**Background**

We make teaching robots and sell them through dealers to schools and hobbyists. Owners of our small starter robot can drive it and read its sensors, but it can't pick anything up. Dealers ask for an add-on arm with a gripper. We expect to sell 2,000 kits a year.

**Goals**

- Lift and carry 0.5 kg. The usual object is a 200 ml bottle, 50 mm across.
- Grip anything up to 65 mm wide, including thin card.
- Bring the middle of the jaws from 55 mm below the mounting face to 220 mm above it, tilting the object as little as that allows.
- Raise the arm through its whole travel in 4 s and close the gripper in 5 s, also on 9 V.
- Keep hold of the object, and keep it raised, when power is cut.
- Survive pupils who stall it or drive it against its ends.

**Constraints**

- The robot has two side rails, each 16 mm wide with an open deck between them. Their M4 holes are 80 mm apart across the robot and 16 mm apart along it.
- Two six-pole RJ25 ports are free. Each brings 9 to 12 V, at most 1.5 A, with one speed and one direction signal.
- Main members must be reusable in our building system: M4 screws, holes on a 16 mm or 8 mm grid, 4 mm shafts.
- The built arm weighs at most 700 g, or the robot tips.
- It is used indoors, for a lesson at a time, with a lift every half minute or so.
- The shop price is about €120, so parts and assembly may cost €40.
- We have saws, drilling jigs, a machining centre, a laser cutter, printers and assembly benches. Suppliers do extrusion, casting, moulding, turning, stamping, sheet metal, anodising and circuit boards.

# The design

**Two ports, two motions**

Two ports give two drives, so I spend them on lifting and gripping. The robot aims the arm by steering.

**Reaching low without tipping the bottle**

A single rigid arm is simplest. To cover 55 mm below to 220 mm above the mounting face, with its pivot 96 mm up and 290 mm of reach, it would tilt the bottle through about 57°. The payload alone would ask 4.9 N × 0.29 m = 1.4 N m.

Parallel links hold the gripper better. I use 160 mm links on two mast pivots 32 mm apart, at heights of 96 and 64 mm. With the wrist pivots also 32 mm apart, the gripper stays level, but the jaws reach only about 47 mm below the face and 206 mm above it. Near the top, the upper link would also run into the cross beam that ties the lower links: at 80° the middles are 32 × cos 80° = 5.6 mm apart, and two 8 mm sections need 8 mm.

So the wrist pivots are one hole wider, at 40 mm. The gripper now pitches from 8° nose down to 22° nose up, and the jaws travel from about 64 mm below to 245 mm above. The price is that an open cup may spill when raised high. Equal spans with 192 mm links would reach both heights level, the upper at 64° with 14 mm between middles; they must replace these if the robot bears 32 mm more reach.

**Torque and the belt**

The worst place is near level. There the payload rises 0.186 m per radian of lift, because the gripper's pitching adds to the 160 mm. That makes 4.9 N × 0.186 m = 0.91 N m. The arm's own weight adds about 0.28 N m, so the lift needs 1.2 N m.

A 37 mm gearmotor of 50 rpm gives 0.45 N m, too little on the pivot itself. A slower one there would put 1.2 N m through the set screw on a 4 mm shaft, about 800 N at the flat 1.5 mm from its centre. I use a belt stage of 18 and 90 teeth instead: 0.45 × 5 × 0.95 = 2.1 N m, and 60°/s unloaded. It also lets the motor sit low, 41 mm above the mounting face.

The pulley's size is bounded by the lower shaft, which passes inside the belt loop. The shaft clears the pulley's teeth by 1.2 mm and the belt's by 0.4 mm, so the belt must be kept taut. The motor bracket slides along a threaded slot in the mast for that.

The belt carries 1.2 N m / 29.1 mm = 41 N. For running all day I allow 27 N on a belt 6.35 mm wide, and if it snaps the bottle falls. So it is 12.7 mm wide, good for 2 × 27 = 54 N, though still a wearing part. The large pulley is 14 mm wide to suit, and the upper link sits 6 mm off the mast's middle, toward the near upright, to make room.

**One beam profile, one link profile**

The mast is a U of three identical 96 mm beams. An 80 mm beam makes the wrist and a 63.8 mm one ties the lower links. All are cut from one 24 × 8 mm aluminium extrusion with 4.1 mm holes on the 16 mm grid. One die, one drilling pattern and one set of taps serve five beams a kit, which the cost aim needs.

The profile is hollow. Solid bars would add about 100 g and use up the margin under the 700 g limit. The die forms the threaded slot, and two ports in each end are tapped M4, so beams join without brackets.

The three links share an 8 mm square slotted extrusion. At the hole 16 mm from the pivot, where the pulley's screw drives the upper link, about 38 mm³ of section modulus is left. The motor gives 0.85 N m at 1.2 A, so about 1.4 N m at the 2 A that a stall draws until the fuse trips. The lift then has 1.4 × 5 × 0.95 = 6.7 N m, which puts 6.0 N m there, or about 160 MPa. 6063-T6 yields at 170 MPa, too little margin at a hole, so this link needs 6061-T6.

Plates with an 8 mm grid close the wrist. Three per kit, 6,000 a year, justify a stamping die.

**A gripper that holds without current**

A crank or hobby servo would need current to hold. I use a small gearmotor with an M4 screw as its shaft. The thread's lead angle is atan(0.7 / (π × 3.55)) = 3.6°, well inside friction, so it can't be driven back.

The screw moves a carrier 10.4 mm, and two short links swing the fingers. At 330 rpm × 0.7 mm that takes 2.7 s. Each finger is a parallelogram of 40 mm links, so the jaws stay parallel from 0 to 76 mm. At 76 mm the link pairs, 11 mm apart at their pins, have closed to 8.1 mm between centre lines. They are 8 mm wide, so that is the limit.

Stalled at 12 V, the screw pulls about 200 N. A finger then presses with about 15 N on narrow work and 21 N on the bottle. At a friction of 0.3, two fingers hold at least 2 × 0.3 × 15 = 9 N, and about 6.5 N on 9 V, against 4.9 N. Each jaw has a hollow with two flanks, so a bottle resists swinging. To hold twice the weight takes a friction of 0.3 × 9.8 / 6.5 = 0.45, so a 1 mm rubber strip lines the hollow. It stays behind the jaw's face, and flat-sided things still meet bare acrylic.

Moulds for palms, fingers and tips would weigh on 2,000 kits. I laser-cut them from acrylic sheet, with pivot holes drilled or cut to suit M2.5 screws. Their lock nuts leave play, so the pivots don't clamp the acrylic. Two pieces differ:

- The drive links are acetal. On 65 mm work each carries 100 N / cos 58° = 190 N through a small eye, where brittle acrylic is a poor choice.
- The carrier is moulded nylon round a brass nut, because its crossed forks can't be cut from sheet.

**Ends of travel and stalls**

At the bottom, the near lower link would meet the driver board's plug. A tab bent from the motor bracket catches the far link first, with 1.5 mm to spare. A stall there puts 6.7 N m / (1.03 × 20 mm) = 325 N on it and bends its 10 × 3 mm root, 6.4 mm away, to about 140 MPa. With the arm's weight and the tight bend that passes the 160 MPa at which 5052-H32 yields, so the tab must be wider. The gripper opens against a rubber-backed washer on its screw, so the carrier can't jam there, and closes on its own fingertips.

At 80° of lift the lower links would all but touch the upper shaft's collars. An M4 screw through the far upright, in the hole between the pivots, catches the far lower link before that, at 73.5°. The lower links turn 0.89° there for each degree of lift, so a stall of 6.7 N m puts 6.7 / 0.89 = 7.5 N m on them and 7.5 N m / 14.8 mm = 510 N on the screw. Acting 4.7 mm outside the nut, that bends the screw's core to about 780 MPa and the link to about 180 MPa. The screw must be of class 10.9, which yields at 900 MPa, as class 8.8 yields at 640 MPa. The link would pass its 170 MPa and may stay bent, so the links need 6061-T6, which yields at 240 MPa.

A resettable fuse on the board ends a lift stall at 12 V. On 9 V the stall draws 1.5 A, just its trip current, so it must be rated lower. A second one, glued to the gripper motor's can, ends a grip stall. Its trip point depends on how the can cools it.

**Board and leads**

The two-channel driver board sits on the outside of the near upright, over a 0.5 mm insulating sheet. Its jacks face the rear and its motor plugs the front. The gripper's leads hang in a loose coil below the lower links, and a cable tie on a gripper standoff takes their pull. The lift motor's leads pass round the mast.

**Building and repairing it**

The far upright goes on the base first, then the stop screw, whose head lies inside the mast. The upper shaft follows, carrying the pulley, the link and the belt. Then come the near upright, the motor on its bracket, the lower shaft with its links, the finished gripper and wrist, and last the board.

Collars with set screws hold every shaft, so the arm comes apart with hand tools. The palms are cemented, so the gripper's core stays whole. Changing the belt means drawing out both mast shafts, which is awkward for a wearing part.

**Check against the brief**

- 0.5 kg lifted: met in torque with the present motor, 2.1 N m against 1.2 N m; with the worm gear, still to be worked out. Belt life is to be tested at 41 N, and the belt's teeth and cords at a stall's 6.7 N m / 29.1 mm = 230 N.
- 0.5 kg held: met by calculation. At 9 V the jaws hold a bottle with 9.8 N against 4.9 N if the rubber's friction is 0.45, and flat-sided things with 6.5 N, a margin of only 1.3. Smooth or wet bottles are to be tested.
- Width, from thin card to 65 mm: met, 0 to 76 mm.
- Jaw height: met, about 64 mm below and 245 mm above. Tilt is missed: 29° over the whole travel, more than the reach asks.
- Times: the lift takes 1.8 s at 12 V and about 2.4 s at 9 V unloaded; with the payload and the worm gear, to be tested. The grip is met, 2.7 s and about 3.6 s.
- Lesson use: met for the present lift motor, 1.2 / (5 × 0.95) = 0.25 N m against its rated 0.45 N m. Each grip trips the gripper's fuse; if tests show that it can't reset in half a minute, the board must limit that current.
- Holding without power: not shown for the grip: its screw can't run back, but its plastics creep, and 4.9 N of the 6.5 N must be left after a lesson, or flat faces need rubber too. It is missed for the lift, which relies on gearbox friction. The motor needs a self-locking worm gear instead; its ratio, losses and mounting are still to be worked out.
- Stalls and ends: both motions have a stop at each end, but a stall against the lift's upper one is missed, as it may bend the far lower link until the links are of 6061-T6. The lower one needs the wider tab. All of it is to be tested, above all the gripper fuse's trip time.
- Rails: met. The base has free holes at 80 × 16 mm, and its screw heads, 2.2 mm proud underneath, fall between the rails.
- Ports: met, one per motor. The board is fed by both together, so a lift stall's 2 A is within their 2 × 1.5 A.
- Building system: met for beams, links, plates and shafts.
- Mass: 658 g by estimate. Whether the worm gearmotor stays within the 42 g left is to be checked.
- Cost: not costed; a sum against the €40 is due before release. The shared beam profile, the laser-cut gripper and the bought motors serve it.

The model below has neither the worm gear nor the longer links, its links are still of 6063-T6, and its stop screw has no class set. The worm gear, the links' alloy, the stops, the rating of the board's fuse and the cost hold up its release, as does a tipping test for the longer links.

design.py (build123d, millimetres) builds the pieces and their assembly, and ends with product, the parts list, where each made piece names the folder of its shop programs. Its other words: bodies: what moves as one, the first standing still; joins: how the copies of a body hold; joints: a tree, each at 0 in the pose drawn; stops: copies that meet at the end of a range; loops: pins that close a linkage; couples: gears, screws, belts and cables; cables: drawn only; order: each copy with the way it comes from, and how far; show: about six seconds of the product at work; stands: false if it is held, hung or bolted down; mounted: what a wall, door or bench holds; part_of: the larger machine; carries: the load of its use; yearly: how many are made in a year; spec: the ratings, loads, sizes and flows of such a product; drives: what moves each axis; tools: tool points with their payload. Part 1 of 2:

FILE: design.py
"""Robot arm add-on kit: a belt-lifted four-bar arm of slotted beams with a screw-driven parallel gripper."""
from math import acos, asin, atan2, cos, degrees, pi, radians, sin, sqrt, tan

from build123d import *


LIFT = 16  # upper link above level
SPREAD = 20  # finger links out from straight ahead
LIFT_RANGE = (-33, 73.5)  # the far lower link lands on the motor bracket's tab at the lower end, and on the stop screw at the upper
OPENING = 76

# Building system
PITCH, GRID, HOLE, HOLE_SINK = 16, 8, 4.1, 4.8
M4, M4_CORE, M4_PITCH, M4_HEAD = 4, 3.3, 0.7, 2.2
BEAM_W, BEAM_T, WALL, EDGE_R, CELL_R = 24, 8, 1.2, 0.5, 0.3
SLOT_ROOT = 4.1  # the ridges of the slot are a straight M4 thread
LINK_FLOOR = 1.8  # a screw's head bears on it beside the slot
PORT_W, PORT_GAP, PORT_DEPTH, SIDE_WALL = 3.6, 1.2, 8, 1
SIDE_PLAY = 0.1
MAST_BEAM, WRIST_BEAM, CROSS_BEAM = 96, 80, 64 - 2 * SIDE_PLAY
LINK_L, LINK_SPAN = 168, 160
PLATE_COLUMNS, PLATE_ROWS, PLATE_T, PLATE_R, PLATE_HOLE = 3, 6, 2, 1.5, 4.2
SHAFT_D, SHAFT_L, SHAFT_CHAMFER = 3.98, 88, 0.4
COLLAR_D, COLLAR_T, COLLAR_NOSE_D, COLLAR_NOSE, COLLAR_CHAMFER = 10, 5, 5.6, 0.5, 0.3
RING_D, RING_BORE, RING_T = 7, 4.2, 1.9
M3, SET_SCREW_L = 3, 5

# Mast and arm
UPRIGHT_Y = 24
MAST_FACE = UPRIGHT_Y + BEAM_T / 2
PIVOT_X, UPPER_Z, LOWER_Z = 8, 96, 64
TOP_STOP_Z = LOWER_Z + PITCH  # height of the stop screw, in the far upright's hole between the pivots
WRIST_SPAN = 5 * GRID
UPPER_LINK_Y = -6
LOWER_LINK_Y = (CROSS_BEAM + BEAM_T) / 2
CROSS_X = 88
PULLEY_SCREW_R = 16
WRIST_BEAM_X, WRIST_BEAM_Z = 16, 8
GRIP_PLATE_X = WRIST_BEAM_X + BEAM_T / 2

# Belt stage: MXL to ISO 5294 and ISO 5296
MXL, PITCH_LINE = 2.032, 0.254
LARGE_TEETH, SMALL_TEETH, BELT_TEETH = 90, 18, 123
GROOVE_TOP, GROOVE_FLOOR, GROOVE_DEPTH = 1.25, 0.8, 0.65
BELT_W, BELT_BACK, BELT_TOOTH_H, BELT_TOOTH_ROOT, BELT_TOOTH_TIP = 12.7, 0.63, 0.5, 1.1, 0.74
LARGE_R, SMALL_R = LARGE_TEETH * MXL / (2 * pi), SMALL_TEETH * MXL / (2 * pi)
LARGE_T, RIM_R, SPOKE_W, SPOKES, WINDOW_R, SLIT_W = 14, 26, 8, 4, 3, 2.4
SPOKE_HOLES, SLIT_L = (8, 16, 24), 5
BORE_CHAMFER = 0.3
LARGE_Y = UPPER_LINK_Y + BEAM_T / 2 + LARGE_T  # far face
BEARING_BORE, BEARING_D, BEARING_W, BEARING_FLANGE_D, BEARING_FLANGE = 4, 8, 3, 9.2, 0.6  # MF84ZZ
BEARING_SEAT = 7.99
FLANGE_D, FLANGE_T, HUB_T, TEETH_L, SMALL_BORE = 14, 1.2, 6, 13.5, 4.02
STAKE_D, STAKE_H = 9, 0.3  # hub and teeth are one piece, whose end is staked over the flange
SMALL_Y = LARGE_Y - LARGE_T / 2 + TEETH_L / 2 + HUB_T  # far face of the hub; hub and flange keep the belt on the large pulley
SET_SCREW_WAY = 170

# Lift gearmotor, 37 mm: six M3 on a 31 mm circle, 12 mm boss 7 mm off centre
GEARBOX_D, GEARBOX_L, CAN_D, CAN_L = 37, 27, 33, 31
BOLT_CIRCLE, BOSS_D, BOSS_L, BOSS_OFFSET, MOTOR_THREAD = 31, 12, 6, 7, 6
OUTPUT_D, OUTPUT_L, OUTPUT_FLAT, JOURNAL_D, OUTPUT_BLEND = 4, 29, 1.5, 6, 0.9
BUSH_D, CAP_SEAM = 7.5, 5
MOTOR_X = -21.5
TAG_R, TAG_ANGLES, TAG_L, SLEEVE_D, SLEEVE_L = 13.5, (60, 150), 8, 3.4, 6
BRACKET_T, BRACKET_R, BRACKET_SHOULDER, BRACKET_TAIL, BRACKET_CORNER = 3, 21, 14, (27, -17), 3
BRACKET_SCREWS = (29, 49)  # heights of two screws in the far upright's threaded slot, along which the bracket slides to tension the belt
BRACKET_HOLE, BRACKET_SINK, BRACKET_EYE, BRACKET_SPARE, MOTOR_HEAD = 3.2, 5.6, 7, 8.5, 5.5
STOP_FROM, STOP_TO, STOP_REACH, STOP_BEND, STOP_RELIEF, STOP_HEEL = 15, 25, 10.5, 3, 0.5, 4  # tab under the far link, measured from its pivot; it keeps the near link off the driver's plug

# Gripper: x runs forward from the lower wrist pivot
GRIP_Z = -16
DRAFT = 0.6  # on the carrier
STANDOFF_AF, STANDOFF_L, STANDOFF_THREAD = 7, 30, 10
THICK, THIN, MIDDLE = 6, 3, 4  # sheet, within 5%: extruded acrylic to ISO 7823-2, and acetal for the drive links
DISC_X = GRIP_PLATE_X + PLATE_T + STANDOFF_L
DISC_D, NOTCH_R, DISC_HOLE = 33, 13.5, 4.3
LAP_PLAY = 0.4  # takes the thickest sheet; two-part acrylic cement fills the cross lap
PALM_REAR, PALM_HEEL, PALM_SHOULDER, PALM_OUT, PALM_IN, PALM_LUG, PALM_R = 48.5, 19, 68, 33, 2.8, 8, 3.5
PALM_STEP = 64  # clear of the carrier when the pivots' play is taken up, so that the fingertips end the closing stroke
ROOT_X, ROOT_Y, LINK_GAP = 73.5, 17, 11
FINGER_SPAN, FINGER_W, FINGER_PIN = 40, 8, 16
PIN, PIN_HOLE, PIN_DRILL, PIN_HEAD, PIN_SINK = 2.5, 2.7, 2.6, 4.7, 4.8  # class 8.8 screws; their lock nuts are set to leave play, so the acrylic is not clamped
PIN_L, CARRIER_PIN_L, PIN_NUT_AF, PIN_NUT_HEX, PIN_NUT_H = 18, 14, 5, 2.3, 3.5  # DIN 985 nuts; two threads stand clear of the nylon
DRIVE_SPAN, DRIVE_EYE_R, DRIVE_W = 19.5, 3.6, 5  # of a tough plastic, as the eyes are pulled hardest on wide work
TIP_L, TIP_FACE, TIP_W, TIP_HEEL, TIP_R = 41.5, 6, 5.5, 4, 1.5
HOLLOW_FROM, HOLLOW_TO, HOLLOW_DEPTH = 5, 32.5, 2.8
HOLLOW_FLANK_R, HOLLOW_ROOT_R = 120, 18  # a bottle bears on both flanks, and so cannot swing
SERRATION_DEPTH, SERRATIONS = 0.5, 5
TIP_HOLE, TIP_HOLES = 4.3, ((9.5, 0.5), (17.5, 0.5), (25.5, 0.5), (35.5, -2))
TIP_WINDOW, TIP_WINDOW_R = ((5, 5), (19, 5), (5, 10.5)), 0.6
PAD_L, PAD_T = 18, 1  # rubber strip in the hollow, short enough to stay behind the gripping face
CARRIER_L, CARRIER_W, CARRIER_ARM, FORK_GAP, CARRIER_PIN_Y = 8, 7.6, 12.5, 4.4, 9
CARRIER_NOSE, CARRIER_NOSE_D, CARRIER_BORE, FORK_FLOOR, CARRIER_R = 1.5, 7.4, 4.4, 5.1, 0.5
INSERT_AF, INSERT_L = 6, 6  # brass hexagon nut, moulded in
WASHER_D, WASHER_BORE, WASHER_T = 8, 4.3, 0.8
BUFFER_D, BUFFER_BORE, BUFFER_T = 7, 3.6, 1.5  # rubber bonded to the washer and tight on the screw: the opening stroke ends softly and cannot jam
N20_W, N20_H, N20_GEARS, N20_CAN, N20_SCREWS, N20_SCREW_HOLE, N20_TAG = 10, 12, 9, 15, 9, 1.8, 3.5
LEAD_SCREW_L = 41.5
FUSE_D, FUSE_T, FUSE_PITCH, FUSE_LEG_D, FUSE_LEG = 7.4, 3, 5, 0.5, 8  # radial PTC disc on the motor's far flat
TIE_X, TIE_W, TIE_T, TIE_LOCK, TIE_LEADS = 23.5, 2.5, 1, 3.5, 4.8  # cable tie round a far standoff, which takes the pull of the leads

# Driver board: its origin lies between the two screws
INSULATOR_REAR, INSULATOR_FRONT, INSULATOR_W, INSULATOR_T, INSULATOR_R = -5, 23, 30, 0.5, 1  # sheet between the board's copper and the upright
BOARD_AT = (-GRID, -MAST_FACE - INSULATOR_T, 24)
BOARD_REAR, BOARD_FRONT, BOARD_W, BOARD_T, BOARD_R, BOARD_HOLE = -15, 32, 31, 1.6, 3, 4.3
JACK_Y, TERMINAL_Y = 7.5, 7
JACK_X, JACK_L, JACK_W, JACK_H = -18, 13, 12.2, 12.8  # RJ25 (6P6C) socket, Wayconn MJEA-660X1: latch up, contact 1 on the right
JACK_PINS = [(JACK_X + 10.84 - 2.54 * (k % 2), 1.02 * (k - 2.5)) for k in range(6)]
JACK_PEGS, JACK_PIN_HOLE, JACK_PEG_HOLE = [(JACK_X + 6, y) for y in (-6, 6)], 0.9, 2.3
LABEL_L, LABEL_W, LABEL_T, LABEL_R = 12.4, 11.8, 0.2, 0.5
TERMINAL_X, TERMINAL_L, TERMINAL_W, TERMINAL_H, TERMINAL_PITCH = 26, 10, 9.6, 8, 3.96
TERMINAL_PIN_X, TERMINAL_PIN_HOLE, PLUG_L, PLUG_H, ENTRY_Z = 28, 1.4, 9, 10.5, 3.5
BREAKOUT = [(21.5 + 2.54 * k, s * 13.5) for s in (1, -1) for k in range(4)]
BREAKOUT_HOLE = 1.0
WIRE_D, WIRE_BEND = 1.3, 4


def polar(r, angle):
    return Vector(r * cos(radians(angle)), r * sin(radians(angle)))


def four_bar(lift):
    """Angle of the lower links and pitch of the wrist at that lift."""
    reach = Vector(0, UPPER_Z - LOWER_Z) + polar(LINK_SPAN, lift)
    lower = degrees(atan2(reach.Y, reach.X) - acos((reach.length**2 + LINK_SPAN**2 - WRIST_SPAN**2) / (2 * reach.length * LINK_SPAN)))
    up = reach - polar(LINK_SPAN, lower)
    return lower, degrees(atan2(up.Y, up.X)) - 90


def carrier_x(spread):
    """Where the carrier's pins stand at that spread of the finger links."""
    pin = Vector(ROOT_X, ROOT_Y) + polar(FINGER_PIN, spread)
    return pin.X - sqrt(DRIVE_SPAN**2 - (pin.Y - CARRIER_PIN_Y) ** 2)


def spread_at(opening):
    return degrees(asin((opening / 2 + TIP_FACE - ROOT_Y) / FINGER_SPAN))


def belt_centres():
    """Centre distance at which the belt is taut."""
    centres = 2 * LARGE_R
    for _ in range(20):
        lean = asin((LARGE_R - SMALL_R) / centres)
        centres = (BELT_TEETH * MXL - pi * (LARGE_R + SMALL_R) - 2 * lean * (LARGE_R - SMALL_R)) / (2 * cos(lean))
    return centres


LOWER_ANGLE, WRIST_PITCH = four_bar(LIFT)
CARRIER_X, CARRIER_SHUT, CARRIER_OPEN = carrier_x(SPREAD), carrier_x(spread_at(0)), carrier_x(spread_at(OPENING))
WASHER_X = CARRIER_OPEN + CARRIER_L / 2 + CARRIER_NOSE
END_NUT_X = WASHER_X + WASHER_T + BUFFER_T
CENTRES = belt_centres()
BELT_WAY = 180 + degrees(acos((PIVOT_X - MOTOR_X + BOSS_OFFSET) / CENTRES))  # from the large pulley to the small
SMALL_AT = polar(CENTRES, BELT_WAY)
MOTOR_Z = UPPER_Z + SMALL_AT.Y
STOP = Pos(PIVOT_X - MOTOR_X, LOWER_Z - MOTOR_Z) * Rot(0, 0, four_bar(LIFT_RANGE[0])[0]) * Pos(0, -BEAM_T / 2 - BRACKET_T - STOP_BEND)  # on the bracket; the bend starts at its x axis
HALF_WRAP = degrees(acos((LARGE_R - SMALL_R) / CENTRES))  # on the small pulley
STRAND = CENTRES * sin(radians(HALF_WRAP))
LARGE_WRAP = LARGE_R * radians(360 - 2 * HALF_WRAP)
FIRST_TOOTH = LARGE_R * radians((LIFT - BELT_WAY - HALF_WRAP) % (360 / LARGE_TEETH))
SMALL_PHASE = BELT_WAY - HALF_WRAP + degrees((FIRST_TOOTH - LARGE_WRAP - STRAND) / SMALL_R)
SMALL_TURN = SET_SCREW_WAY + (SMALL_PHASE - SET_SCREW_WAY) % (360 / SMALL_TEETH)
LOW = (Align.CENTER, Align.CENTER, Align.MIN)
HIGH = (Align.CENTER, Align.CENTER, Align.MAX)


# ---------------------------------------------------------------- beams, plates and shafts
def slot_outline(floor):
    """The threaded slot, open toward +y; its flanks are half a pitch apart."""
    turns = int((BEAM_T - floor) / M4_PITCH) - 1

    def flank(side, drop):
        ridges = [(side * (M4_CORE if k % 2 else SLOT_ROOT) / 2, BEAM_T / 2 - drop - k * M4_PITCH / 2) for k in range(2 * turns + 1)]
        return [(side * SLOT_ROOT / 2, BEAM_T), *ridges, (side * SLOT_ROOT / 2, floor - BEAM_T / 2)]
    return flank(-1, M4_PITCH / 2) + flank(1, M4_PITCH)[::-1]


def beam_section():
    cell_in, cell_out = SLOT_ROOT / 2 + WALL, BEAM_W / 2 - SIDE_WALL
    with BuildSketch() as section:
        RectangleRounded(BEAM_W, BEAM_T, EDGE_R)
        Polygon(*slot_outline(WALL), align=None, mode=Mode.SUBTRACT)
        with GridLocations(cell_in + cell_out, 0, 2, 1):
            RectangleRounded(cell_out - cell_in, BEAM_T - 2 * WALL, CELL_R, mode=Mode.SUBTRACT)
        with GridLocations(PITCH, 0, 2, 1):  # screw ports
            Rectangle(PORT_W, BEAM_T - WALL)
            Rectangle(PORT_W, PORT_GAP, mode=Mode.SUBTRACT)
            Circle(M4_CORE / 2, mode=Mode.SUBTRACT)
    return section.sketch


def link_section():
    with BuildSketch() as section:
        RectangleRounded(BEAM_T, BEAM_T, EDGE_R)
        Polygon(*slot_outline(LINK_FLOOR), align=None, mode=Mode.SUBTRACT)
    return section.sketch


def beam(length):
    with BuildPart() as part:
        extrude(Plane.YZ * beam_section(), amount=length / 2, dir=(1, 0, 0), both=True)
        with Locations(*[Rot(turn, 0, 0) * Pos(0, 0, BEAM_T / 2) for turn in (0, 180)]), GridLocations(PITCH, PITCH, round(length / PITCH), 2):
            CounterSinkHole(HOLE / 2, HOLE_SINK / 2, counter_sink_angle=90)
        for end in (1, -1):
            with Locations(Plane((end * length / 2, 0, 0), x_dir=(0, 1, 0), z_dir=(end, 0, 0))):
                with GridLocations(PITCH, 0, 2, 1):
                    Cylinder(M4 / 2, PORT_DEPTH, align=HIGH, mode=Mode.SUBTRACT)
    return part.part


def make_mast_beam():
    return beam(MAST_BEAM)


def make_wrist_beam():
    return beam(WRIST_BEAM)


def make_cross_beam():
    return beam(CROSS_BEAM)


def make_link():
    with BuildPart() as part:
        extrude(Plane.YZ * link_section(), amount=LINK_L / 2, dir=(1, 0, 0), both=True)
        with Locations(*[Rot(turn, 0, 0) * Pos(0, 0, BEAM_T / 2) for turn in (90, -90)]), GridLocations(PITCH, 0, LINK_SPAN // PITCH + 1, 1):
            CounterSinkHole(HOLE / 2, HOLE_SINK / 2, counter_sink_angle=90)
    return part.part


def make_plate():
    with BuildPart() as part:
        with BuildSketch():
            RectangleRounded(PLATE_COLUMNS * GRID, PLATE_ROWS * GRID, PLATE_R)
            with GridLocations(GRID, GRID, PLATE_COLUMNS, PLATE_ROWS):
                Circle(PLATE_HOLE / 2, mode=Mode.SUBTRACT)
        extrude(amount=PLATE_T)
    return part.part


def on_stop(x, y):
    return (STOP * Pos(x, y)).position


def bracket_section(tab=0):
    """tab: how far the blank runs on past the start of the bend."""
    root = on_stop(STOP_FROM, -STOP_RELIEF)
    slope = root - on_stop(0, -STOP_RELIEF)
    shoulder = root + slope * ((BRACKET_R - root.Y) / slope.Y)
    with BuildSketch() as section:
        with BuildLine():
            FilletPolyline((0, BRACKET_R), shoulder, root, radius=BRACKET_CORNER)
            Polyline(root, on_stop(STOP_FROM, tab), on_stop(STOP_TO, tab))
            FilletPolyline(on_stop(STOP_TO, tab), on_stop(STOP_TO, -STOP_HEEL), BRACKET_TAIL, (BRACKET_SHOULDER, -BRACKET_R), (0, -BRACKET_R), radius=BRACKET_CORNER)
            ThreePointArc((0, -BRACKET_R), (-BRACKET_R, 0), (0, BRACKET_R))
        make_face()
        with Locations((-BOSS_OFFSET, 0)):
            Circle(BOSS_D / 2 + 0.2, mode=Mode.SUBTRACT)
        Circle(BRACKET_EYE / 2, mode=Mode.SUBTRACT)
        with PolarLocations(BOLT_CIRCLE / 2, 6, 30), Locations((0, 0)):
            Circle(BRACKET_HOLE / 2, mode=Mode.SUBTRACT)
        with GridLocations(0, 2 * BRACKET_SPARE, 1, 2):  # for the 25 mm gearmotor
            Circle(BRACKET_HOLE / 2, mode=Mode.SUBTRACT)
        with Locations(*[(-MOTOR_X, z - MOTOR_Z) for z in BRACKET_SCREWS]):
            Circle(PLATE_HOLE / 2, mode=Mode.SUBTRACT)
    return section.sketch


def make_motor_bracket():
    with BuildPart() as part:
        extrude(bracket_section(), amount=BRACKET_T, dir=(0, 0, 1))
        with BuildSketch(Plane(STOP * Plane.YZ.offset(STOP_FROM).location)):  # the stop tab
            with Locations((0, -STOP_BEND)):
                Circle(STOP_BEND + BRACKET_T)
                Circle(STOP_BEND, mode=Mode.SUBTRACT)
                Rectangle(STOP_REACH, STOP_REACH, align=Align.MIN, mode=Mode.INTERSECT)
            with Locations((STOP_BEND, -STOP_REACH)):
                Rectangle(BRACKET_T, STOP_REACH - STOP_BEND, align=Align.MIN)
        extrude(amount=STOP_TO - STOP_FROM)
        with Locations((0, BOLT_CIRCLE / 2, BRACKET_T), (0, -BOLT_CIRCLE / 2, BRACKET_T)):
            CounterSinkHole(BRACKET_HOLE / 2, BRACKET_SINK / 2, counter_sink_angle=90)
    return part.part


def make_shaft():
    with BuildPart() as part:
        Cylinder(SHAFT_D / 2, SHAFT_L)
        chamfer(part.edges().filter_by(GeomType.CIRCLE), SHAFT_CHAMFER)
    return part.part


def make_collar():
    with BuildPart() as part:
        with Locations((0, 0, COLLAR_NOSE)):
            Cylinder(COLLAR_D / 2, COLLAR_T, align=LOW)
        chamfer(part.edges().filter_by(GeomType.CIRCLE), COLLAR_CHAMFER)
        Cylinder(COLLAR_NOSE_D / 2, COLLAR_NOSE, align=LOW)
        Hole(HOLE / 2)
        with Locations(Plane.YZ.shift_origin((0, 0, COLLAR_NOSE + COLLAR_T / 2))):
            Cylinder(M3 / 2, COLLAR_D, align=LOW, mode=Mode.SUBTRACT)
    return part.part


def make_ring():
    with BuildPart() as part:
        Cylinder(RING_D / 2, RING_T, align=LOW)
        Hole(RING_BORE / 2)
    return part.part


# ---------------------------------------------------------------- belt stage
def toothed_section(teeth):
    """An MXL pulley with a groove on +x."""
    tip = teeth * MXL / (2 * pi) - PITCH_LINE
    floor, top = tip - GROOVE_DEPTH, GROOVE_TOP + (GROOVE_TOP - GROOVE_FLOOR)
    with BuildSketch() as section:
        Circle(tip)
        with PolarLocations(0, teeth):
            Polygon((floor, -GROOVE_FLOOR / 2), (tip + GROOVE_DEPTH, -top / 2), (tip + GROOVE_DEPTH, top / 2), (floor, GROOVE_FLOOR / 2), align=None, mode=Mode.SUBTRACT)
    return section.sketch


def window_section():
    """The window between the spokes on +x and +y."""
    with BuildSketch() as section:
        Circle(RIM_R)
        with Locations((SPOKE_W / 2, SPOKE_W / 2)):
            Rectangle(RIM_R, RIM_R, align=Align.MIN, mode=Mode.INTERSECT)
        fillet(section.vertices(), WINDOW_R)
    return section.sketch


def large_pulley_section(bore):
    """The extruded profile: teeth, spokes and screw holes come from the die."""
    teeth, window = toothed_section(LARGE_TEETH), window_section()
    with BuildSketch() as section:
        add(teeth)
        Circle(bore / 2, mode=Mode.SUBTRACT)
        with PolarLocations(0, SPOKES):
            add(window, mode=Mode.SUBTRACT)
            with Locations(*[(0, r) for r in SPOKE_HOLES]):  # screw holes, open to the window
                Circle(HOLE / 2, mode=Mode.SUBTRACT)
                SlotCenterPoint((SLIT_L / 2, 0), (SLIT_L, 0), SLIT_W, mode=Mode.SUBTRACT)
    return section.sketch


def make_large_pulley():
    section = large_pulley_section(BEARING_SEAT)
    with BuildPart() as part:
        extrude(section, amount=LARGE_T, dir=(0, 0, 1))
        with Locations((0, 0, LARGE_T), Rot(180, 0, 0)):
            CounterSinkHole(BEARING_SEAT / 2, BEARING_SEAT / 2 + BORE_CHAMFER, counter_sink_angle=90)
    return part.part


def make_small_pulley():
    teeth = toothed_section(SMALL_TEETH)
    with BuildPart() as part:
        Cylinder(FLANGE_D / 2, HUB_T, align=LOW)
        with Locations((0, 0, HUB_T + TEETH_L)):
            Cylinder(FLANGE_D / 2, FLANGE_T, align=LOW)
        chamfer(part.edges().filter_by(GeomType.CIRCLE), BORE_CHAMFER)
        extrude(Pos(0, 0, HUB_T) * teeth, amount=TEETH_L, dir=(0, 0, 1))
        with Locations((0, 0, HUB_T + TEETH_L + FLANGE_T)):
            Cone(STAKE_D / 2, STAKE_D / 2 - STAKE_H, STAKE_H, align=LOW)
        with Locations(Rot(180, 0, 0)):
            CounterSinkHole(SMALL_BORE / 2, SMALL_BORE / 2 + BORE_CHAMFER, counter_sink_angle=90)
        with Locations(Plane.YZ.shift_origin((0, 0, HUB_T / 2))):
            Cylinder(M3 / 2, FLANGE_D, align=LOW, mode=Mode.SUBTRACT)
    return part.part


def on_belt(run):
    """The place on the belt's pitch line after that run from the lower strand's end; +x points outward."""
    start, turn = BELT_WAY + HALF_WRAP, BELT_WAY - HALF_WRAP
    small_wrap = SMALL_R * radians(2 * HALF_WRAP)
    if run < LARGE_WRAP:
        return Rot(0, 0, start + degrees(run / LARGE_R)) * Pos(LARGE_R, 0)
    if run < LARGE_WRAP + STRAND:
        return Rot(0, 0, turn) * Pos(LARGE_R, run - LARGE_WRAP)
    if run < LARGE_WRAP + STRAND + small_wrap:
        return Pos(SMALL_AT) * Rot(0, 0, turn + degrees((run - LARGE_WRAP - STRAND) / SMALL_R)) * Pos(SMALL_R, 0)
    return Rot(0, 0, start) * Pos(LARGE_R, run - BELT_TEETH * MXL)


def belt_loop(out):
    large, small = LARGE_R + out, SMALL_R + out
    with BuildSketch() as loop:
        with BuildLine():
            big = CenterArc((0, 0), large, BELT_WAY + HALF_WRAP, 360 - 2 * HALF_WRAP)
            little = CenterArc(SMALL_AT, small, BELT_WAY - HALF_WRAP, 2 * HALF_WRAP)
            Line(big @ 1, little @ 0)
            Line(little @ 1, big @ 0)
        make_face()
    return loop.sketch


def make_belt():
    outer, inner = belt_loop(BELT_BACK - PITCH_LINE), belt_loop(-PITCH_LINE)
    tip = -PITCH_LINE - BELT_TOOTH_H
    with BuildPart() as part:
        with BuildSketch():
            add(outer)
            add(inner, mode=Mode.SUBTRACT)
            with Locations(*[on_belt(FIRST_TOOTH + k * MXL) for k in range(BELT_TEETH)]):
                Polygon((tip, -BELT_TOOTH_TIP / 2), (-0.15, -BELT_TOOTH_ROOT / 2), (-0.15, BELT_TOOTH_ROOT / 2), (tip, BELT_TOOTH_TIP / 2), align=None)
        extrude(amount=BELT_W / 2, both=True)
    return part.part


def make_lift_motor():
    rear = -GEARBOX_L - CAN_L
    with BuildPart() as part:
        Cylinder(GEARBOX_D / 2, GEARBOX_L, align=HIGH)
        Cylinder(CAN_D / 2, -rear - 2, align=HIGH)
        Cylinder(CAN_D / 2 - 0.6, -rear, align=HIGH)  # brush plate
        Cylinder(5, -rear + 2.5, align=HIGH)  # rear bearing
        with Locations((-BOSS_OFFSET, 0)):
            Cylinder(BOSS_D / 2, BOSS_L, align=LOW)
        chamfer(part.edges().filter_by(GeomType.CIRCLE).filter_by(lambda e: e.radius > GEARBOX_D / 2 - 0.1), 0.4)
        with Locations((0, 0, rear + 2)), PolarLocations(CAN_D / 2, 6):  # staked tabs of the can
            Box(1.2, 3, 3, mode=Mode.SUBTRACT)
        with Locations((0, 0, rear + CAP_SEAM)):  # seam of the end cap
            Torus(CAN_D / 2, 0.3, mode=Mode.SUBTRACT)
        with Locations(*[polar(TAG_R, angle) + Vector(0, 0, rear) for angle in TAG_ANGLES]):  # sleeved tags
            Box(2.8, 0.5, TAG_L, align=HIGH)
            Cylinder(SLEEVE_D / 2, SLEEVE_L, align=HIGH)
        with Locations((-BOSS_OFFSET, 0, BOSS_L)):
            Cylinder(BUSH_D / 2, 0.5, align=HIGH, mode=Mode.SUBTRACT)
            Cylinder(JOURNAL_D / 2 + 0.03, 2 * BOSS_L, align=HIGH, mode=Mode.SUBTRACT)
        with PolarLocations(BOLT_CIRCLE / 2, 6, 30):
            Cylinder(M3 / 2, MOTOR_THREAD, align=HIGH, mode=Mode.SUBTRACT)
    return part.part


def make_lift_output():
    with BuildPart() as part:
        Cylinder(OUTPUT_D / 2, OUTPUT_L, align=LOW)
        chamfer(part.edges().sort_by(Axis.Z)[-1], 0.3)
        with Locations((0, 0, 0.1 - BOSS_L)):
            Cylinder(JOURNAL_D / 2, 2 * BOSS_L + 1, align=LOW)
        fillet(part.edges().filter_by(GeomType.CIRCLE).filter_by(lambda e: abs(e.radius - OUTPUT_D / 2) < 0.01).sort_by(Axis.Z)[0], OUTPUT_BLEND)
        with Locations((OUTPUT_FLAT, 0, BOSS_L + 6)):
            Box(OUTPUT_D, OUTPUT_D, OUTPUT_L, align=(Align.MIN, Align.CENTER, Align.MIN), mode=Mode.SUBTRACT)
    return part.part


def make_bearing_outer():
    with BuildPart() as part:
        Cylinder(BEARING_D / 2, BEARING_W - BEARING_FLANGE, align=LOW)
        Cylinder(BEARING_FLANGE_D / 2, BEARING_FLANGE, align=HIGH)
        Hole(COLLAR_NOSE_D / 2 + 0.05)
    return part.part


def make_bearing_inner():
    with BuildPart() as part:
        with Locations((0, 0, -BEARING_FLANGE)):
            Cylinder(COLLAR_NOSE_D / 2, BEARING_W, align=LOW)
        Hole(BEARING_BORE / 2)
    return part.part


# ---------------------------------------------------------------- gripper
def make_standoff():
    with BuildPart() as part:
        with BuildSketch():
            RegularPolygon(STANDOFF_AF / 2, 6, major_radius=False)
        extrude(amount=STANDOFF_L / 2, both=True)
        Hole(M4_CORE / 2)
        with Locations((0, 0, (STANDOFF_L - STANDOFF_THREAD) / 2), (0, 0, (STANDOFF_THREAD - STANDOFF_L) / 2)):
            Cylinder(M4 / 2, STANDOFF_THREAD, mode=Mode.SUBTRACT)
    return part.part


def round_plate_section():
    with BuildSketch() as section:
        Circle(DISC_D / 2)
        with PolarLocations(NOTCH_R, 4):  # for two fingers, or four
            Rectangle(THICK, THICK + LAP_PLAY, align=(Align.MIN, Align.CENTER), mode=Mode.SUBTRACT)
        Circle(DISC_HOLE / 2, mode=Mode.SUBTRACT)
        with GridLocations(2 * GRID, 2 * GRID, 2, 2):
            Circle(DISC_HOLE / 2, mode=Mode.SUBTRACT)
    return section.sketch


def make_round_plate():
    with BuildPart() as part:
        extrude(round_plate_section(), amount=THICK, dir=(0, 0, 1))
        with GridLocations(0, N20_SCREWS, 1, 2):
            Hole(N20_SCREW_HOLE / 2)
    return part.part


def palm_section():
    front, lap = ROOT_X + PALM_R, DISC_X + THICK
    with BuildSketch() as section:
        Polygon((lap, PALM_IN), (PALM_STEP, PALM_IN), (PALM_STEP, ROOT_Y - PALM_R), (front, ROOT_Y - PALM_R), (front, PALM_OUT), (PALM_SHOULDER, PALM_OUT), (PALM_REAR, PALM_HEEL),
                (PALM_REAR, PALM_LUG), (DISC_X - LAP_PLAY, PALM_LUG), (DISC_X - LAP_PLAY, NOTCH_R), (lap, NOTCH_R), align=None)
        fillet(section.vertices().group_by(Axis.X)[-1].sort_by(Axis.Y)[0], PALM_R)
        fillet(section.vertices().filter_by(lambda v: v.Y > PALM_HEEL - 0.1), 1)
    return section.sketch


def make_palm():
    with BuildPart() as part:
        extrude(palm_section(), amount=THICK / 2, both=True)
        with Locations((ROOT_X, ROOT_Y), (ROOT_X, ROOT_Y + LINK_GAP)):
            Hole(PIN_DRILL / 2)
    return part.part


def finger_link_section():
    with BuildSketch() as section:
        SlotCenterPoint((FINGER_SPAN / 2, 0), (FINGER_SPAN, 0), FINGER_W)
        with Locations((0, 0), (FINGER_PIN, 0), (FINGER_SPAN, 0)):
            Circle(PIN_HOLE / 2, mode=Mode.SUBTRACT)
    return section.sketch


def make_finger_link():
    with BuildPart() as part:
        extrude(finger_link_section(), amount=THIN / 2, both=True)
        with Locations((0, 0, THIN / 2), (FINGER_SPAN, 0, THIN / 2)):
            CounterSinkHole(PIN_HOLE / 2, PIN_SINK / 2, counter_sink_angle=90)
    return part.part


def fingertip_section():
    """The origin is the inner link's pin; the gripping face looks toward -y."""
    def serrated(x0, x1):
        return [(x0 + (x1 - x0) * k / (2 * SERRATIONS), -TIP_FACE + SERRATION_DEPTH * (k % 2)) for k in range(2 * SERRATIONS + 1)]

    nose, eye, root = Vector(TIP_L, TIP_W - TIP_FACE), Vector(0, LINK_GAP), Vector((HOLLOW_FROM + HOLLOW_TO) / 2, HOLLOW_DEPTH - TIP_FACE)
    shoulder = eye + polar(TIP_HEEL, degrees(atan2((nose - eye).Y, TIP_L) + acos(TIP_HEEL / (nose - eye).length)))
    with BuildSketch() as section:
        with BuildLine():
            Polyline((-TIP_HEEL, LINK_GAP), *serrated(-TIP_HEEL, HOLLOW_FROM))
            RadiusArc((HOLLOW_FROM, -TIP_FACE), root, HOLLOW_FLANK_R)
            RadiusArc(root, (HOLLOW_TO, -TIP_FACE), HOLLOW_FLANK_R)
            Polyline(*serrated(HOLLOW_TO, TIP_L), nose, shoulder)
            ThreePointArc(shoulder, eye + polar(TIP_HEEL, 135), (-TIP_HEEL, LINK_GAP))
        make_face()
        fillet(section.vertices().sort_by_distance(root)[0], HOLLOW_ROOT_R)
        fillet(section.vertices().sort_by_distance(nose)[0], TIP_R)
        with Locations(*TIP_HOLES):
            Circle(TIP_HOLE / 2, mode=Mode.SUBTRACT)
        with BuildSketch(mode=Mode.SUBTRACT) as window:
            Polygon(*TIP_WINDOW, align=None)
            fillet(window.vertices(), TIP_WINDOW_R)
    return section.sketch


def make_fingertip():
    with BuildPart() as part:
        extrude(fingertip_section(), amount=THICK / 2, both=True)
        with Locations((0, 0), (0, LINK_GAP)):
            Hole(PIN_DRILL / 2)
    return part.part


def make_pad():
    """A strip that follows the fingertip's hollow; it has the fingertip's origin."""
    tip = fingertip_section()
    with BuildPart() as part:
        with BuildSketch():
            add(Pos(0, -PAD_T) * tip)
            with Locations(((HOLLOW_FROM + HOLLOW_TO) / 2, -TIP_FACE)):
                Rectangle(PAD_L, HOLLOW_DEPTH, align=(Align.CENTER, Align.MIN), mode=Mode.INTERSECT)
            add(tip, mode=Mode.SUBTRACT)
        extrude(amount=THICK / 2, both=True)
    return part.part


def drive_link_section():
    with BuildSketch() as section:
        Rectangle(DRIVE_SPAN, DRIVE_W, align=(Align.MIN, Align.CENTER))
        with Locations((0, 0), (DRIVE_SPAN, 0)):
            Circle(DRIVE_EYE_R)
        fillet(section.vertices().filter_by(lambda v: abs(v.Y) > 1), 2)
    return section.sketch


def make_drive_link():
    with BuildPart() as part:
        extrude(drive_link_section(), amount=MIDDLE / 2, both=True)
        with Locations((0, 0), (DRIVE_SPAN, 0)):
            Hole(PIN_DRILL / 2)
    return part.part


def insert_blank():
    with BuildPart() as part:
        with BuildSketch(Plane.XY.offset(CARRIER_L / 2)):
            RegularPolygon(INSERT_AF / 2, 6, major_radius=False)
        extrude(amount=-INSERT_L)
    return part.part


def carrier_moulding():
    """Four forks round a hub that shuts the nut in on all sides; the screw's axis is z."""
    nut = insert_blank()
    with BuildPart() as part:
        with BuildSketch() as cross:
            Rectangle(2 * CARRIER_ARM, CARRIER_W)
            Rectangle(CARRIER_W, 2 * CARRIER_ARM)
            with PolarLocations(FORK_FLOOR, 4):
                Rectangle(CARRIER_ARM, FORK_GAP, align=(Align.MIN, Align.CENTER), mode=Mode.SUBTRACT)
            fillet(cross.vertices().filter_by(lambda v: Vector(v).length < CARRIER_PIN_Y), CARRIER_R)
        extrude(amount=CARRIER_L / 2, taper=DRAFT)
        mirror(about=Plane.XY)
        with Locations((0, 0, CARRIER_L / 2)):
            Cone(CARRIER_NOSE_D / 2, CARRIER_NOSE_D / 2 - CARRIER_NOSE * tan(radians(2 * DRAFT)), CARRIER_NOSE, align=LOW)
        Hole(CARRIER_BORE / 2)
        add(nut, mode=Mode.SUBTRACT)
    return part.part


def make_carrier():
    moulding = carrier_moulding()
    with BuildPart() as part:
        add(moulding)
        with PolarLocations(CARRIER_PIN_Y, 4):
            Cylinder(PIN_DRILL / 2, CARRIER_W + 1, rotation=(90, 0, 0), mode=Mode.SUBTRACT)
    return part.part


def make_grip_gearbox():
    with BuildPart() as part:
        for top, thick in ((0, 2.5), (-4.8, 0.8), (1 - N20_GEARS, 1)):  # plates
            with BuildSketch(Plane.XY.offset(top)):
                RectangleRounded(N20_W, N20_H, 1)
            extrude(amount=-thick)
        with Locations((3.6, 4.6), (-3.6, -4.6)):  # pillars
            Cylinder(1, N20_GEARS, align=HIGH)
        with Locations((0, 0), (2, -2), (-2, 2)):  # gears
            Cylinder(2.7, N20_GEARS, align=HIGH)
        Cylinder(1.55, 3, align=HIGH, mode=Mode.SUBTRACT)
        with GridLocations(0, N20_SCREWS, 1, 2):
            Cylinder(0.8, 2.5, align=HIGH, mode=Mode.SUBTRACT)
    return part.part


def make_grip_motor():
    rear = -N20_GEARS - N20_CAN
    with BuildPart() as part:
        with BuildSketch(Plane.XY.offset(-N20_GEARS)):
            Circle(N20_H / 2)
            Rectangle(N20_W, N20_H, mode=Mode.INTERSECT)
        extrude(amount=-N20_CAN)
        with Locations((0, 0, rear)):
            Cylinder(2, 0.8, align=HIGH)
            with GridLocations(0, 2 * N20_TAG, 1, 2):
                Box(1.5, 0.4, 1.5, align=HIGH)
    return part.part


def make_grip_screw():
    with BuildPart() as part:
        Cylinder(M4 / 2, LEAD_SCREW_L, align=LOW)
        chamfer(part.edges().sort_by(Axis.Z)[-1], 0.4)
        Cylinder(1.5, 2.9, align=HIGH)
    return part.part


def make_fuse():
    with BuildPart() as part:
        Cylinder(FUSE_D / 2, FUSE_T, align=LOW)
        fillet(part.edges().filter_by(GeomType.CIRCLE), 1)
        with Locations((-FUSE_LEG, 0, FUSE_T / 2)), GridLocations(0, FUSE_PITCH, 1, 2):  # legs
            Cylinder(FUSE_LEG_D / 2, FUSE_LEG, rotation=(0, 90, 0), align=LOW)
        with Locations((-FUSE_LEG, -FUSE_PITCH / 2, FUSE_T / 2)):  # one is bent over to the motor's tag
            Sphere(0.6 * FUSE_LEG_D)
            Cylinder(FUSE_LEG_D / 2, (FUSE_T + N20_W + 1) / 2, align=HIGH)
    return part.part


def make_cable_tie():
    """Drawn tight round a standoff and the two leads that lie on its corner."""
    corners = [polar(STANDOFF_AF / sqrt(3), angle) for angle in range(60, 360, 60)]
    leads = [Vector(TIE_LEADS + WIRE_D / 2, y) for y in (-WIRE_D, WIRE_D)]
    with BuildPart() as part:
        with BuildSketch():
            Polygon(*corners, *leads, align=None)
            offset(amount=TIE_T)
            Polygon(*corners, *leads, align=None, mode=Mode.SUBTRACT)
            with Locations((0, STANDOFF_AF / 2)):
                Rectangle(TIE_LOCK, TIE_LOCK, align=(Align.CENTER, Align.MIN))
        extrude(amount=TIE_W)
    return part.part


# ---------------------------------------------------------------- driver board
def board_holes():
    """x, y and diameter of the holes for legs and pegs."""
    holes = [(x, y, BREAKOUT_HOLE) for x, y in BREAKOUT]
    for side in (1, -1):
        holes += [(x, side * JACK_Y + y, JACK_PIN_HOLE) for x, y in JACK_PINS] + [(x, side * JACK_Y + y, JACK_PEG_HOLE) for x, y in JACK_PEGS]
        holes += [(TERMINAL_PIN_X, side * TERMINAL_Y + s * TERMINAL_PITCH / 2, TERMINAL_PIN_HOLE) for s in (1, -1)]
    return holes


def make_driver_board():
    with BuildPart() as part:
        with BuildSketch():
            with Locations(((BOARD_REAR + BOARD_FRONT) / 2, 0)):
                RectangleRounded(BOARD_FRONT - BOARD_REAR, BOARD_W, BOARD_R)
            with GridLocations(0, PITCH, 1, 2):
                Circle(BOARD_HOLE / 2, mode=Mode.SUBTRACT)
            for x, y, d in board_holes():
                with Locations((x, y)):
                    Circle(d / 2, mode=Mode.SUBTRACT)
        extrude(amount=BOARD_T)
    return part.part


def make_insulator():
    with BuildPart() as part:
        with BuildSketch():
            with Locations(((INSULATOR_REAR + INSULATOR_FRONT) / 2, 0)):
                RectangleRounded(INSULATOR_FRONT - INSULATOR_REAR, INSULATOR_W, INSULATOR_R)
            with GridLocations(0, PITCH, 1, 2):
                Circle(HOLE / 2, mode=Mode.SUBTRACT)
        extrude(amount=INSULATOR_T)
    return part.part


def make_jack():
    mouth = (Align.MIN, Align.CENTER, Align.MIN)
    with BuildPart() as part:
        with Locations((JACK_X, 0)):
            Box(JACK_L, JACK_W, JACK_H, align=mouth)
        for width, floor, height in ((9.9, 1.4, 6.9), (6.3, 8.1, 2), (4.1, 9.9, 2)):  # RJ25 mouth, with the latch's steps
            with Locations((JACK_X, 0, floor)):
                Box(JACK_L - 2, width, height, align=mouth, mode=Mode.SUBTRACT)
        with Locations(*JACK_PINS):
            Cylinder(JACK_PIN_HOLE / 2 - 0.15, 3, align=HIGH)
        with Locations(*JACK_PEGS):
            Cylinder(JACK_PEG_HOLE / 2 - 0.1, 5)
    return part.part


def make_port_label():
    with BuildPart() as part:
        with BuildSketch():
            RectangleRounded(LABEL_L, LABEL_W, LABEL_R)
        extrude(amount=LABEL_T)
    return part.part


def make_terminal_socket():
    back = (Align.MAX, Align.CENTER, Align.MIN)
    with BuildPart() as part:
        with Locations((TERMINAL_X + TERMINAL_L, 0)):
            Box(TERMINAL_L, TERMINAL_W, TERMINAL_H, align=back)
            with Locations((0, 0, 1)):
                Box(6, TERMINAL_W - 2, TERMINAL_H - 2, align=back, mode=Mode.SUBTRACT)
        with Locations((TERMINAL_PIN_X, TERMINAL_W / 2, TERMINAL_H / 2)):  # keying slit
            Box(0.8, 1.2, 4, mode=Mode.SUBTRACT)
        with Locations((TERMINAL_X + TERMINAL_L - 1.5, 0, TERMINAL_H)), GridLocations(0, 6, 1, 2):  # cheeks beside the latch
            Box(1, 2, 0.8, align=back)
        with Locations((TERMINAL_PIN_X, 0)), GridLocations(0, TERMINAL_PITCH, 1, 2):
            Cylinder(TERMINAL_PIN_HOLE / 2 - 0.15, 3.2, align=HIGH)
    return part.part


def make_terminal_plug():
    back, face = (Align.MAX, Align.CENTER, Align.MIN), TERMINAL_X + TERMINAL_L
    with BuildPart() as part:
        with Locations((face + PLUG_L, 0)):
            Box(PLUG_L, TERMINAL_W, PLUG_H, align=back)
        chamfer(part.edges().filter_by(Axis.Y).group_by(Axis.Z)[-1], 0.6)
        with Locations((face, 0, 1.05)):  # nose
            Box(5.9, TERMINAL_W - 2.1, TERMINAL_H - 2.1, align=back)
        with Locations((face, 0, TERMINAL_H)):  # latch
            Box(5, 3.5, 1.2, align=back)
        with Locations((face + PLUG_L - 3.5, 0, PLUG_H)), GridLocations(0, TERMINAL_PITCH, 1, 2):  # clamp screws
            Cylinder(1.5, 1.5, align=HIGH, mode=Mode.SUBTRACT)
            Box(2.9, 0.6, 2.2, align=HIGH, mode=Mode.SUBTRACT)
        with Locations((face + PLUG_L, 0, ENTRY_Z - 1.3)), GridLocations(0, TERMINAL_PITCH, 1, 2):  # wire entries
            Box(4, 2.6, 2.6, align=back, mode=Mode.SUBTRACT)
    return part.part


# ---------------------------------------------------------------- standard fasteners
def screw(d, length, head, drive, recess):
    """head: its outline as (radius, z), from the shank up; drive: key size of a hexagon socket, or 0 for a cross recess."""
    top, tip = head[-1][1], 0.12 * d
    with BuildPart() as part:
        with BuildSketch(Plane.XZ):
            with BuildLine():
                Polyline((0, top), (0, -length), (d / 2 - tip, -length), (d / 2, tip - length), *head[:-1])
                if top > 0:
                    SagittaArc(head[-2], head[-1], -0.1 * d)
                else:
                    Line(head[-2], head[-1])
                Line(head[-1], (0, top))
            make_face()
        revolve(axis=Axis.Z)
        with BuildSketch(Plane.XY.offset(top)):
            if drive:
                RegularPolygon(drive / 2, 6, major_radius=False)
            else:
                Rectangle(0.9 * d, 0.22 * d)
                Rectangle(0.22 * d, 0.9 * d)
        extrude(amount=-recess, mode=Mode.SUBTRACT)
    return part.part


def make_button_screw(length):
    return screw(M4, length, [(M4 / 2, 0), (3.8, 0), (3.8, 0.35), (1.6, M4_HEAD)], 2.5, 1.4)


def make_pan_screw(d, length):
    return screw(d, length, [(d / 2, 0), (d, 0), (d, 0.36 * d), (0.6 * d, 0.8 * d)], 0, 0.45 * d)


def make_sunk_screw(d, length, head_d):
    return screw(d, length, [(d / 2, (d - head_d) / 2), (head_d / 2, 0)], 0, 0.4 * d)


def make_set_screw():
    return screw(M3, SET_SCREW_L, [(M3 / 2, -0.2), (M3 / 2 - 0.2, 0)], 1.5, 2)


def make_washer(outside, bore, thickness):
    with BuildPart() as part:
        Cylinder(outside / 2, thickness, align=LOW)
        Hole(bore / 2)
    return part.part


def make_nut(d, across, height, collar=0):
    corner = across / sqrt(3)
    bevel = (corner - across / 2) * tan(radians(30))
    with BuildPart() as part:
        with BuildSketch(Plane.XZ):
            Polygon((0, 0), (across / 2 - 0.05, 0), (corner + 0.1, bevel + 0.1), (corner + 0.1, height - bevel - 0.1), (across / 2 - 0.05, height), (0, height), align=None)
        revolve(axis=Axis.Z)
        with BuildSketch():
            RegularPolygon(corner, 6)
        extrude(amount=height, mode=Mode.INTERSECT)
        if collar:
            with Locations((0, 0, height)):
                Cone(0.47 * across, 0.4 * across, collar, align=LOW)
        Hole(d / 2)
    return part.part


def make_insert():
    blank = insert_blank()
    with BuildPart() as part:
        add(blank)
        Hole(M4 / 2)
    return part.part


# ---------------------------------------------------------------- places
X, Y, Z = Vector(1, 0, 0), Vector(0, 1, 0), Vector(0, 0, 1)
SIDES = (-1, 1)  # near, far
MAST = Pos(0, 0, M4_HEAD)  # the heads under the base reach the floor
UPPER_PIVOT, LOWER_PIVOT = MAST * Pos(PIVOT_X, 0, UPPER_Z), MAST * Pos(PIVOT_X, 0, LOWER_Z)
UPPER = UPPER_PIVOT * Rot(0, -LIFT, 0)
LOWER = LOWER_PIVOT * Rot(0, -LOWER_ANGLE, 0)
WRIST = LOWER * Pos(LINK_SPAN, 0, 0) * Rot(0, LOWER_ANGLE - WRIST_PITCH, 0)
WRIST_PIVOT = WRIST * Pos(0, 0, WRIST_SPAN)
GRIP = WRIST * Pos(0, 0, GRIP_Z)
FACING = Rot(90, 0, 0)  # a piece's z toward the near side
MOTOR = MAST * Pos(MOTOR_X, MAST_FACE + BRACKET_T, MOTOR_Z) * FACING
OUTPUT = MOTOR * Pos(-BOSS_OFFSET, 0) * Rot(0, 0, SMALL_TURN)
SMALL = OUTPUT * Pos(0, 0, MAST_FACE + BRACKET_T - SMALL_Y)
LARGE = UPPER * Pos(0, LARGE_Y, 0) * FACING
BOARD = MAST * Pos(BOARD_AT) * FACING
JACKS, TERMINALS = ([BOARD * Pos(0, s * y, BOARD_T) for s in (1, -1)] for y in (JACK_Y, TERMINAL_Y))  # gripper, lift
LINK_Z = THICK / 2 + SIDE_PLAY + THIN / 2
STACK = LINK_Z + THIN / 2
CORNERS = [(y * GRID, z * GRID) for z in (1, -1) for y in SIDES]


def at(x, y, z, up, along=None):
    """A place whose z points along up."""
    return Location(Plane((x, y, z), x_dir=along or (Y if abs(up.X) > 0.9 else X), z_dir=up))


def forward(x):
    return GRIP * at(x, 0, 0, X)


def collar_at(pivot, y, toward, angle):
    """The nose lies at y and the collar toward that side of it; its set screw stands at that angle above +x."""
    return pivot * at(0, y, 0, toward * Y, X * cos(radians(angle)) + Z * sin(radians(angle)))


BASE_SCREWS = [MAST * at(x * GRID, s * UPRIGHT_Y, 0, -Z) for s in SIDES for x in SIDES]  # the first is shorter, to clear the board's lower screw
COLLAR_L = COLLAR_T + COLLAR_NOSE

COLLARS = [
    collar_at(UPPER_PIVOT, UPPER_LINK_Y - BEAM_T / 2 - SIDE_PLAY - COLLAR_L, 1, 75),
    collar_at(UPPER_PIVOT, LARGE_Y + BEARING_FLANGE, 1, 90),
    *[collar_at(UPPER_PIVOT, s * MAST_FACE, s, 90) for s in SIDES],
    *[collar_at(LOWER_PIVOT, s * (LOWER_LINK_Y + BEAM_T / 2 + SIDE_PLAY / 2), s, 180) for s in SIDES],
    *[collar_at(WRIST_PIVOT, s * (WRIST_BEAM / 2 - COLLAR_L), s, 125) for s in SIDES],
]
SET_SCREWS = [c * at(SHAFT_D / 2 + SET_SCREW_L, 0, COLLAR_NOSE + COLLAR_T / 2, X) for c in COLLARS] + [SMALL * at(OUTPUT_FLAT + SET_SCREW_L, 0, HUB_T / 2, X)]
FINGER_ROOTS = [GRIP * Pos(ROOT_X, s * y) * Rot(0, 0, s * SPREAD) for s in SIDES for y in (ROOT_Y, ROOT_Y + LINK_GAP)]  # near inner, near outer, far inner, far outer
HEADS = (1, 1, -1, -1)  # the near finger has its screw heads on top, the far one its nuts
FINGER_PINS = [root * at(x, 0, 0, up * Z) for root, up in zip(FINGER_ROOTS, HEADS) for x in (0, FINGER_SPAN)]
DRIVE_PINS = [root * at(FINGER_PIN, 0, 0, -Z) for root in FINGER_ROOTS[::2]]
CARRIER_PINS = [GRIP * Pos(CARRIER_X, s * CARRIER_PIN_Y) for s in SIDES]
DRIVE_ANGLE = degrees(asin((ROOT_Y + FINGER_PIN * sin(radians(SPREAD)) - CARRIER_PIN_Y) / DRIVE_SPAN))
HANDS = (GRIP * Rot(180, 0, 0), GRIP)  # near, far
FLIP = Rot(180, 0, 0)
MOTOR_REAR = DISC_X - N20_GEARS - N20_CAN
TAG_X, FUSE_Z = MOTOR_REAR - 0.9, N20_TAG - 0.2 - FUSE_LEG_D / 2 - FUSE_PITCH / 2  # the bent leg lies under the upper tag
FUSE = GRIP * at(TAG_X + FUSE_LEG, N20_W / 2, FUSE_Z, Y)

if __name__ == "__main__":
    mast_beam, wrist_beam, cross_beam, link, plate = make_mast_beam(), make_wrist_beam(), make_cross_beam(), make_link(), make_plate()
    motor_bracket, shaft, collar, ring = make_motor_bracket(), make_shaft(), make_collar(), make_ring()
    large_pulley, small_pulley, belt = make_large_pulley(), make_small_pulley(), make_belt()
    lift_motor, lift_output, bearing_outer, bearing_inner = make_lift_motor(), make_lift_output(), make_bearing_outer(), make_bearing_inner()
    standoff, round_plate, palm, finger_link, fingertip, pad = make_standoff(), make_round_plate(), make_palm(), make_finger_link(), make_fingertip(), make_pad()
    drive_link, carrier, insert, fuse, cable_tie = make_drive_link(), make_carrier(), make_insert(), make_fuse(), make_cable_tie()
    grip_motor, grip_gearbox, grip_screw = make_grip_motor(), make_grip_gearbox(), make_grip_screw()
    driver_board, insulator, jack, port_label = make_driver_board(), make_insulator(), make_jack(), make_port_label()
    terminal_socket, terminal_plug = make_terminal_socket(), make_terminal_plug()
    short_screw, standoff_screw, base_screw, long_screw, through_screw, stop_screw, pulley_screw = (make_button_screw(length) for length in (8, 10, 12, 14, 16, 20, 30))
    motor_screw, finger_screw, set_screw = make_sunk_screw(M3, 8, MOTOR_HEAD), make_sunk_screw(PIN, PIN_L, PIN_HEAD), make_set_screw()
    drive_screw, carrier_screw, gearbox_screw = make_pan_screw(PIN, PIN_L), make_pan_screw(PIN, CARRIER_PIN_L), make_pan_screw(1.6, 8)
    nut, lock_nut, finger_nut = make_nut(M4, 7, 3.2), make_nut(M4, 7, 3.2, 1.8), make_nut(PIN, PIN_NUT_AF, PIN_NUT_HEX, PIN_NUT_H - PIN_NUT_HEX)
    stop_washer, buffer = make_washer(WASHER_D, WASHER_BORE, WASHER_T), make_washer(BUFFER_D, BUFFER_BORE, BUFFER_T)
    wrist_face = WRIST_BEAM / 2 + PLATE_T

    assembly = Compound(children=[
        MAST * at(0, 0, BEAM_T / 2, Z, Y) * mast_beam,  # Mast beam-1
        *[MAST * at(0, s * UPRIGHT_Y, BEAM_T + MAST_BEAM / 2, s * Y, Z) * mast_beam for s in SIDES],  # Mast beam
        BASE_SCREWS[0] * base_screw,  # Base screw-1
        *[place * long_screw for place in BASE_SCREWS[1:]],  # Long screw
        *[pivot * FACING * shaft for pivot in (UPPER_PIVOT, LOWER_PIVOT, WRIST_PIVOT)],  # Shaft
        *[place * collar for place in COLLARS],  # Collar
        *[place * set_screw for place in SET_SCREWS],  # Set screw
        *[LOWER_PIVOT * at(0, s * (MAST_FACE + k * RING_T), 0, s * Y) * ring for s in SIDES for k in (0, 1)],  # Ring
        MOTOR * motor_bracket,  # Motor bracket-1
        MOTOR * lift_motor,  # Lift motor-1
        OUTPUT * lift_output,  # Lift output-1
        *[MOTOR * Pos(0, s * BOLT_CIRCLE / 2, BRACKET_T - 0.05) * motor_screw for s in SIDES],  # Motor screw
        SMALL * small_pulley,  # Small pulley-1
        UPPER_PIVOT * Pos(0, LARGE_Y - LARGE_T / 2, 0) * FACING * belt,  # Belt-1
        LARGE * large_pulley,  # Large pulley-1
        LARGE * bearing_outer,  # Bearing outer ring-1
        LARGE * bearing_inner,  # Bearing inner ring-1
        LARGE * Pos(PULLEY_SCREW_R, 0) * FLIP * pulley_screw,  # Pulley screw-1
        LARGE * Pos(PULLEY_SCREW_R, 0, LARGE_T + BEAM_T) * nut,  # Nut-1
        UPPER * at(LINK_SPAN / 2, UPPER_LINK_Y, 0, -Z) * link,  # Link-1
        *[LOWER * at(LINK_SPAN / 2, s * LOWER_LINK_Y, 0, -Z) * link for s in SIDES],  # Link
        LOWER * at(CROSS_X, 0, 0, Z, Y) * cross_beam,  # Cross beam-1
        *[LOWER * at(CROSS_X + x * GRID, s * (LOWER_LINK_Y + BEAM_T / 2), 0, s * Y) * long_screw for s in SIDES for x in SIDES],  # Long screw
        WRIST * at(WRIST_BEAM_X, 0, WRIST_BEAM_Z, X) * wrist_beam,  # Wrist beam-1
        *[WRIST * at(GRID, s * WRIST_BEAM / 2, WRIST_SPAN / 2, s * Y) * plate for s in SIDES],  # Plate
        WRIST * at(GRIP_PLATE_X, 0, GRIP_Z + 1.5 * GRID, X) * plate,  # Plate-3
        *[WRIST * at(WRIST_BEAM_X, s * wrist_face, WRIST_BEAM_Z + z * GRID, s * Y) * short_screw for s in SIDES for z in SIDES],  # Short screw
        *[WRIST * at(0, s * wrist_face, 0, s * Y) * through_screw for s in SIDES],  # Through screw
        *[WRIST * at(0, s * (CROSS_BEAM / 2 - SIDE_PLAY), 0, -s * Y) * lock_nut for s in SIDES],  # Lock nut
        WRIST * at(GRIP_PLATE_X + PLATE_T, 0, WRIST_BEAM_Z + GRID, X) * long_screw,  # Long screw-8
        WRIST * at(GRIP_PLATE_X - BEAM_T, 0, WRIST_BEAM_Z + GRID, -X) * nut,  # Nut-2
        *[GRIP * at(DISC_X - STANDOFF_L / 2, y, z, X) * standoff for y, z in CORNERS],  # Standoff
        *[GRIP * at(GRIP_PLATE_X, y, z, -X) * standoff_screw for y, z in CORNERS],  # Standoff screw
        *[GRIP * at(DISC_X + THICK, y, z, X) * long_screw for y, z in CORNERS],  # Disc screw
        forward(DISC_X) * round_plate,  # Round plate-1
        forward(DISC_X) * grip_gearbox,  # Grip gearbox-1
        forward(DISC_X) * grip_motor,  # Grip motor-1
        forward(DISC_X) * grip_screw,  # Grip screw-1
        FUSE * fuse,  # Fuse-1
        GRIP * at(TIE_X, GRID, GRID, X) * cable_tie,  # Cable tie-1
        *[forward(DISC_X + THICK) * Pos(0, s * N20_SCREWS / 2) * gearbox_screw for s in SIDES],  # Gearbox screw
        forward(CARRIER_X) * carrier,  # Carrier-1
        forward(CARRIER_X) * insert,  # Carrier nut-1
        forward(WASHER_X) * stop_washer,  # Stop washer-1
        forward(WASHER_X + WASHER_T) * buffer,  # Buffer-1
        forward(END_NUT_X) * lock_nut,  # Lock nut-3
        *[hand * palm for hand in HANDS],  # Palm
        *[root * at(0, 0, z * LINK_Z, up * Z) * finger_link for root, up in zip(FINGER_ROOTS, HEADS) for z in (1, -1)],  # Finger link
        *[hand * Pos(Vector(ROOT_X, ROOT_Y) + polar(FINGER_SPAN, SPREAD)) * fingertip for hand in HANDS],  # Fingertip
        *[hand * Pos(Vector(ROOT_X, ROOT_Y) + polar(FINGER_SPAN, SPREAD)) * pad for hand in HANDS],  # Pad
        *[pin * Rot(0, 0, s * DRIVE_ANGLE) * drive_link for pin, s in zip(CARRIER_PINS, SIDES)],  # Drive link
        *[pin * Pos(0, 0, STACK - 0.05) * finger_screw for pin in FINGER_PINS],  # Finger screw
        *[pin * Pos(0, 0, STACK) * drive_screw for pin in DRIVE_PINS],  # Drive screw
        *[pin * Pos(0, 0, CARRIER_W / 2) * carrier_screw for pin in CARRIER_PINS],  # Carrier screw
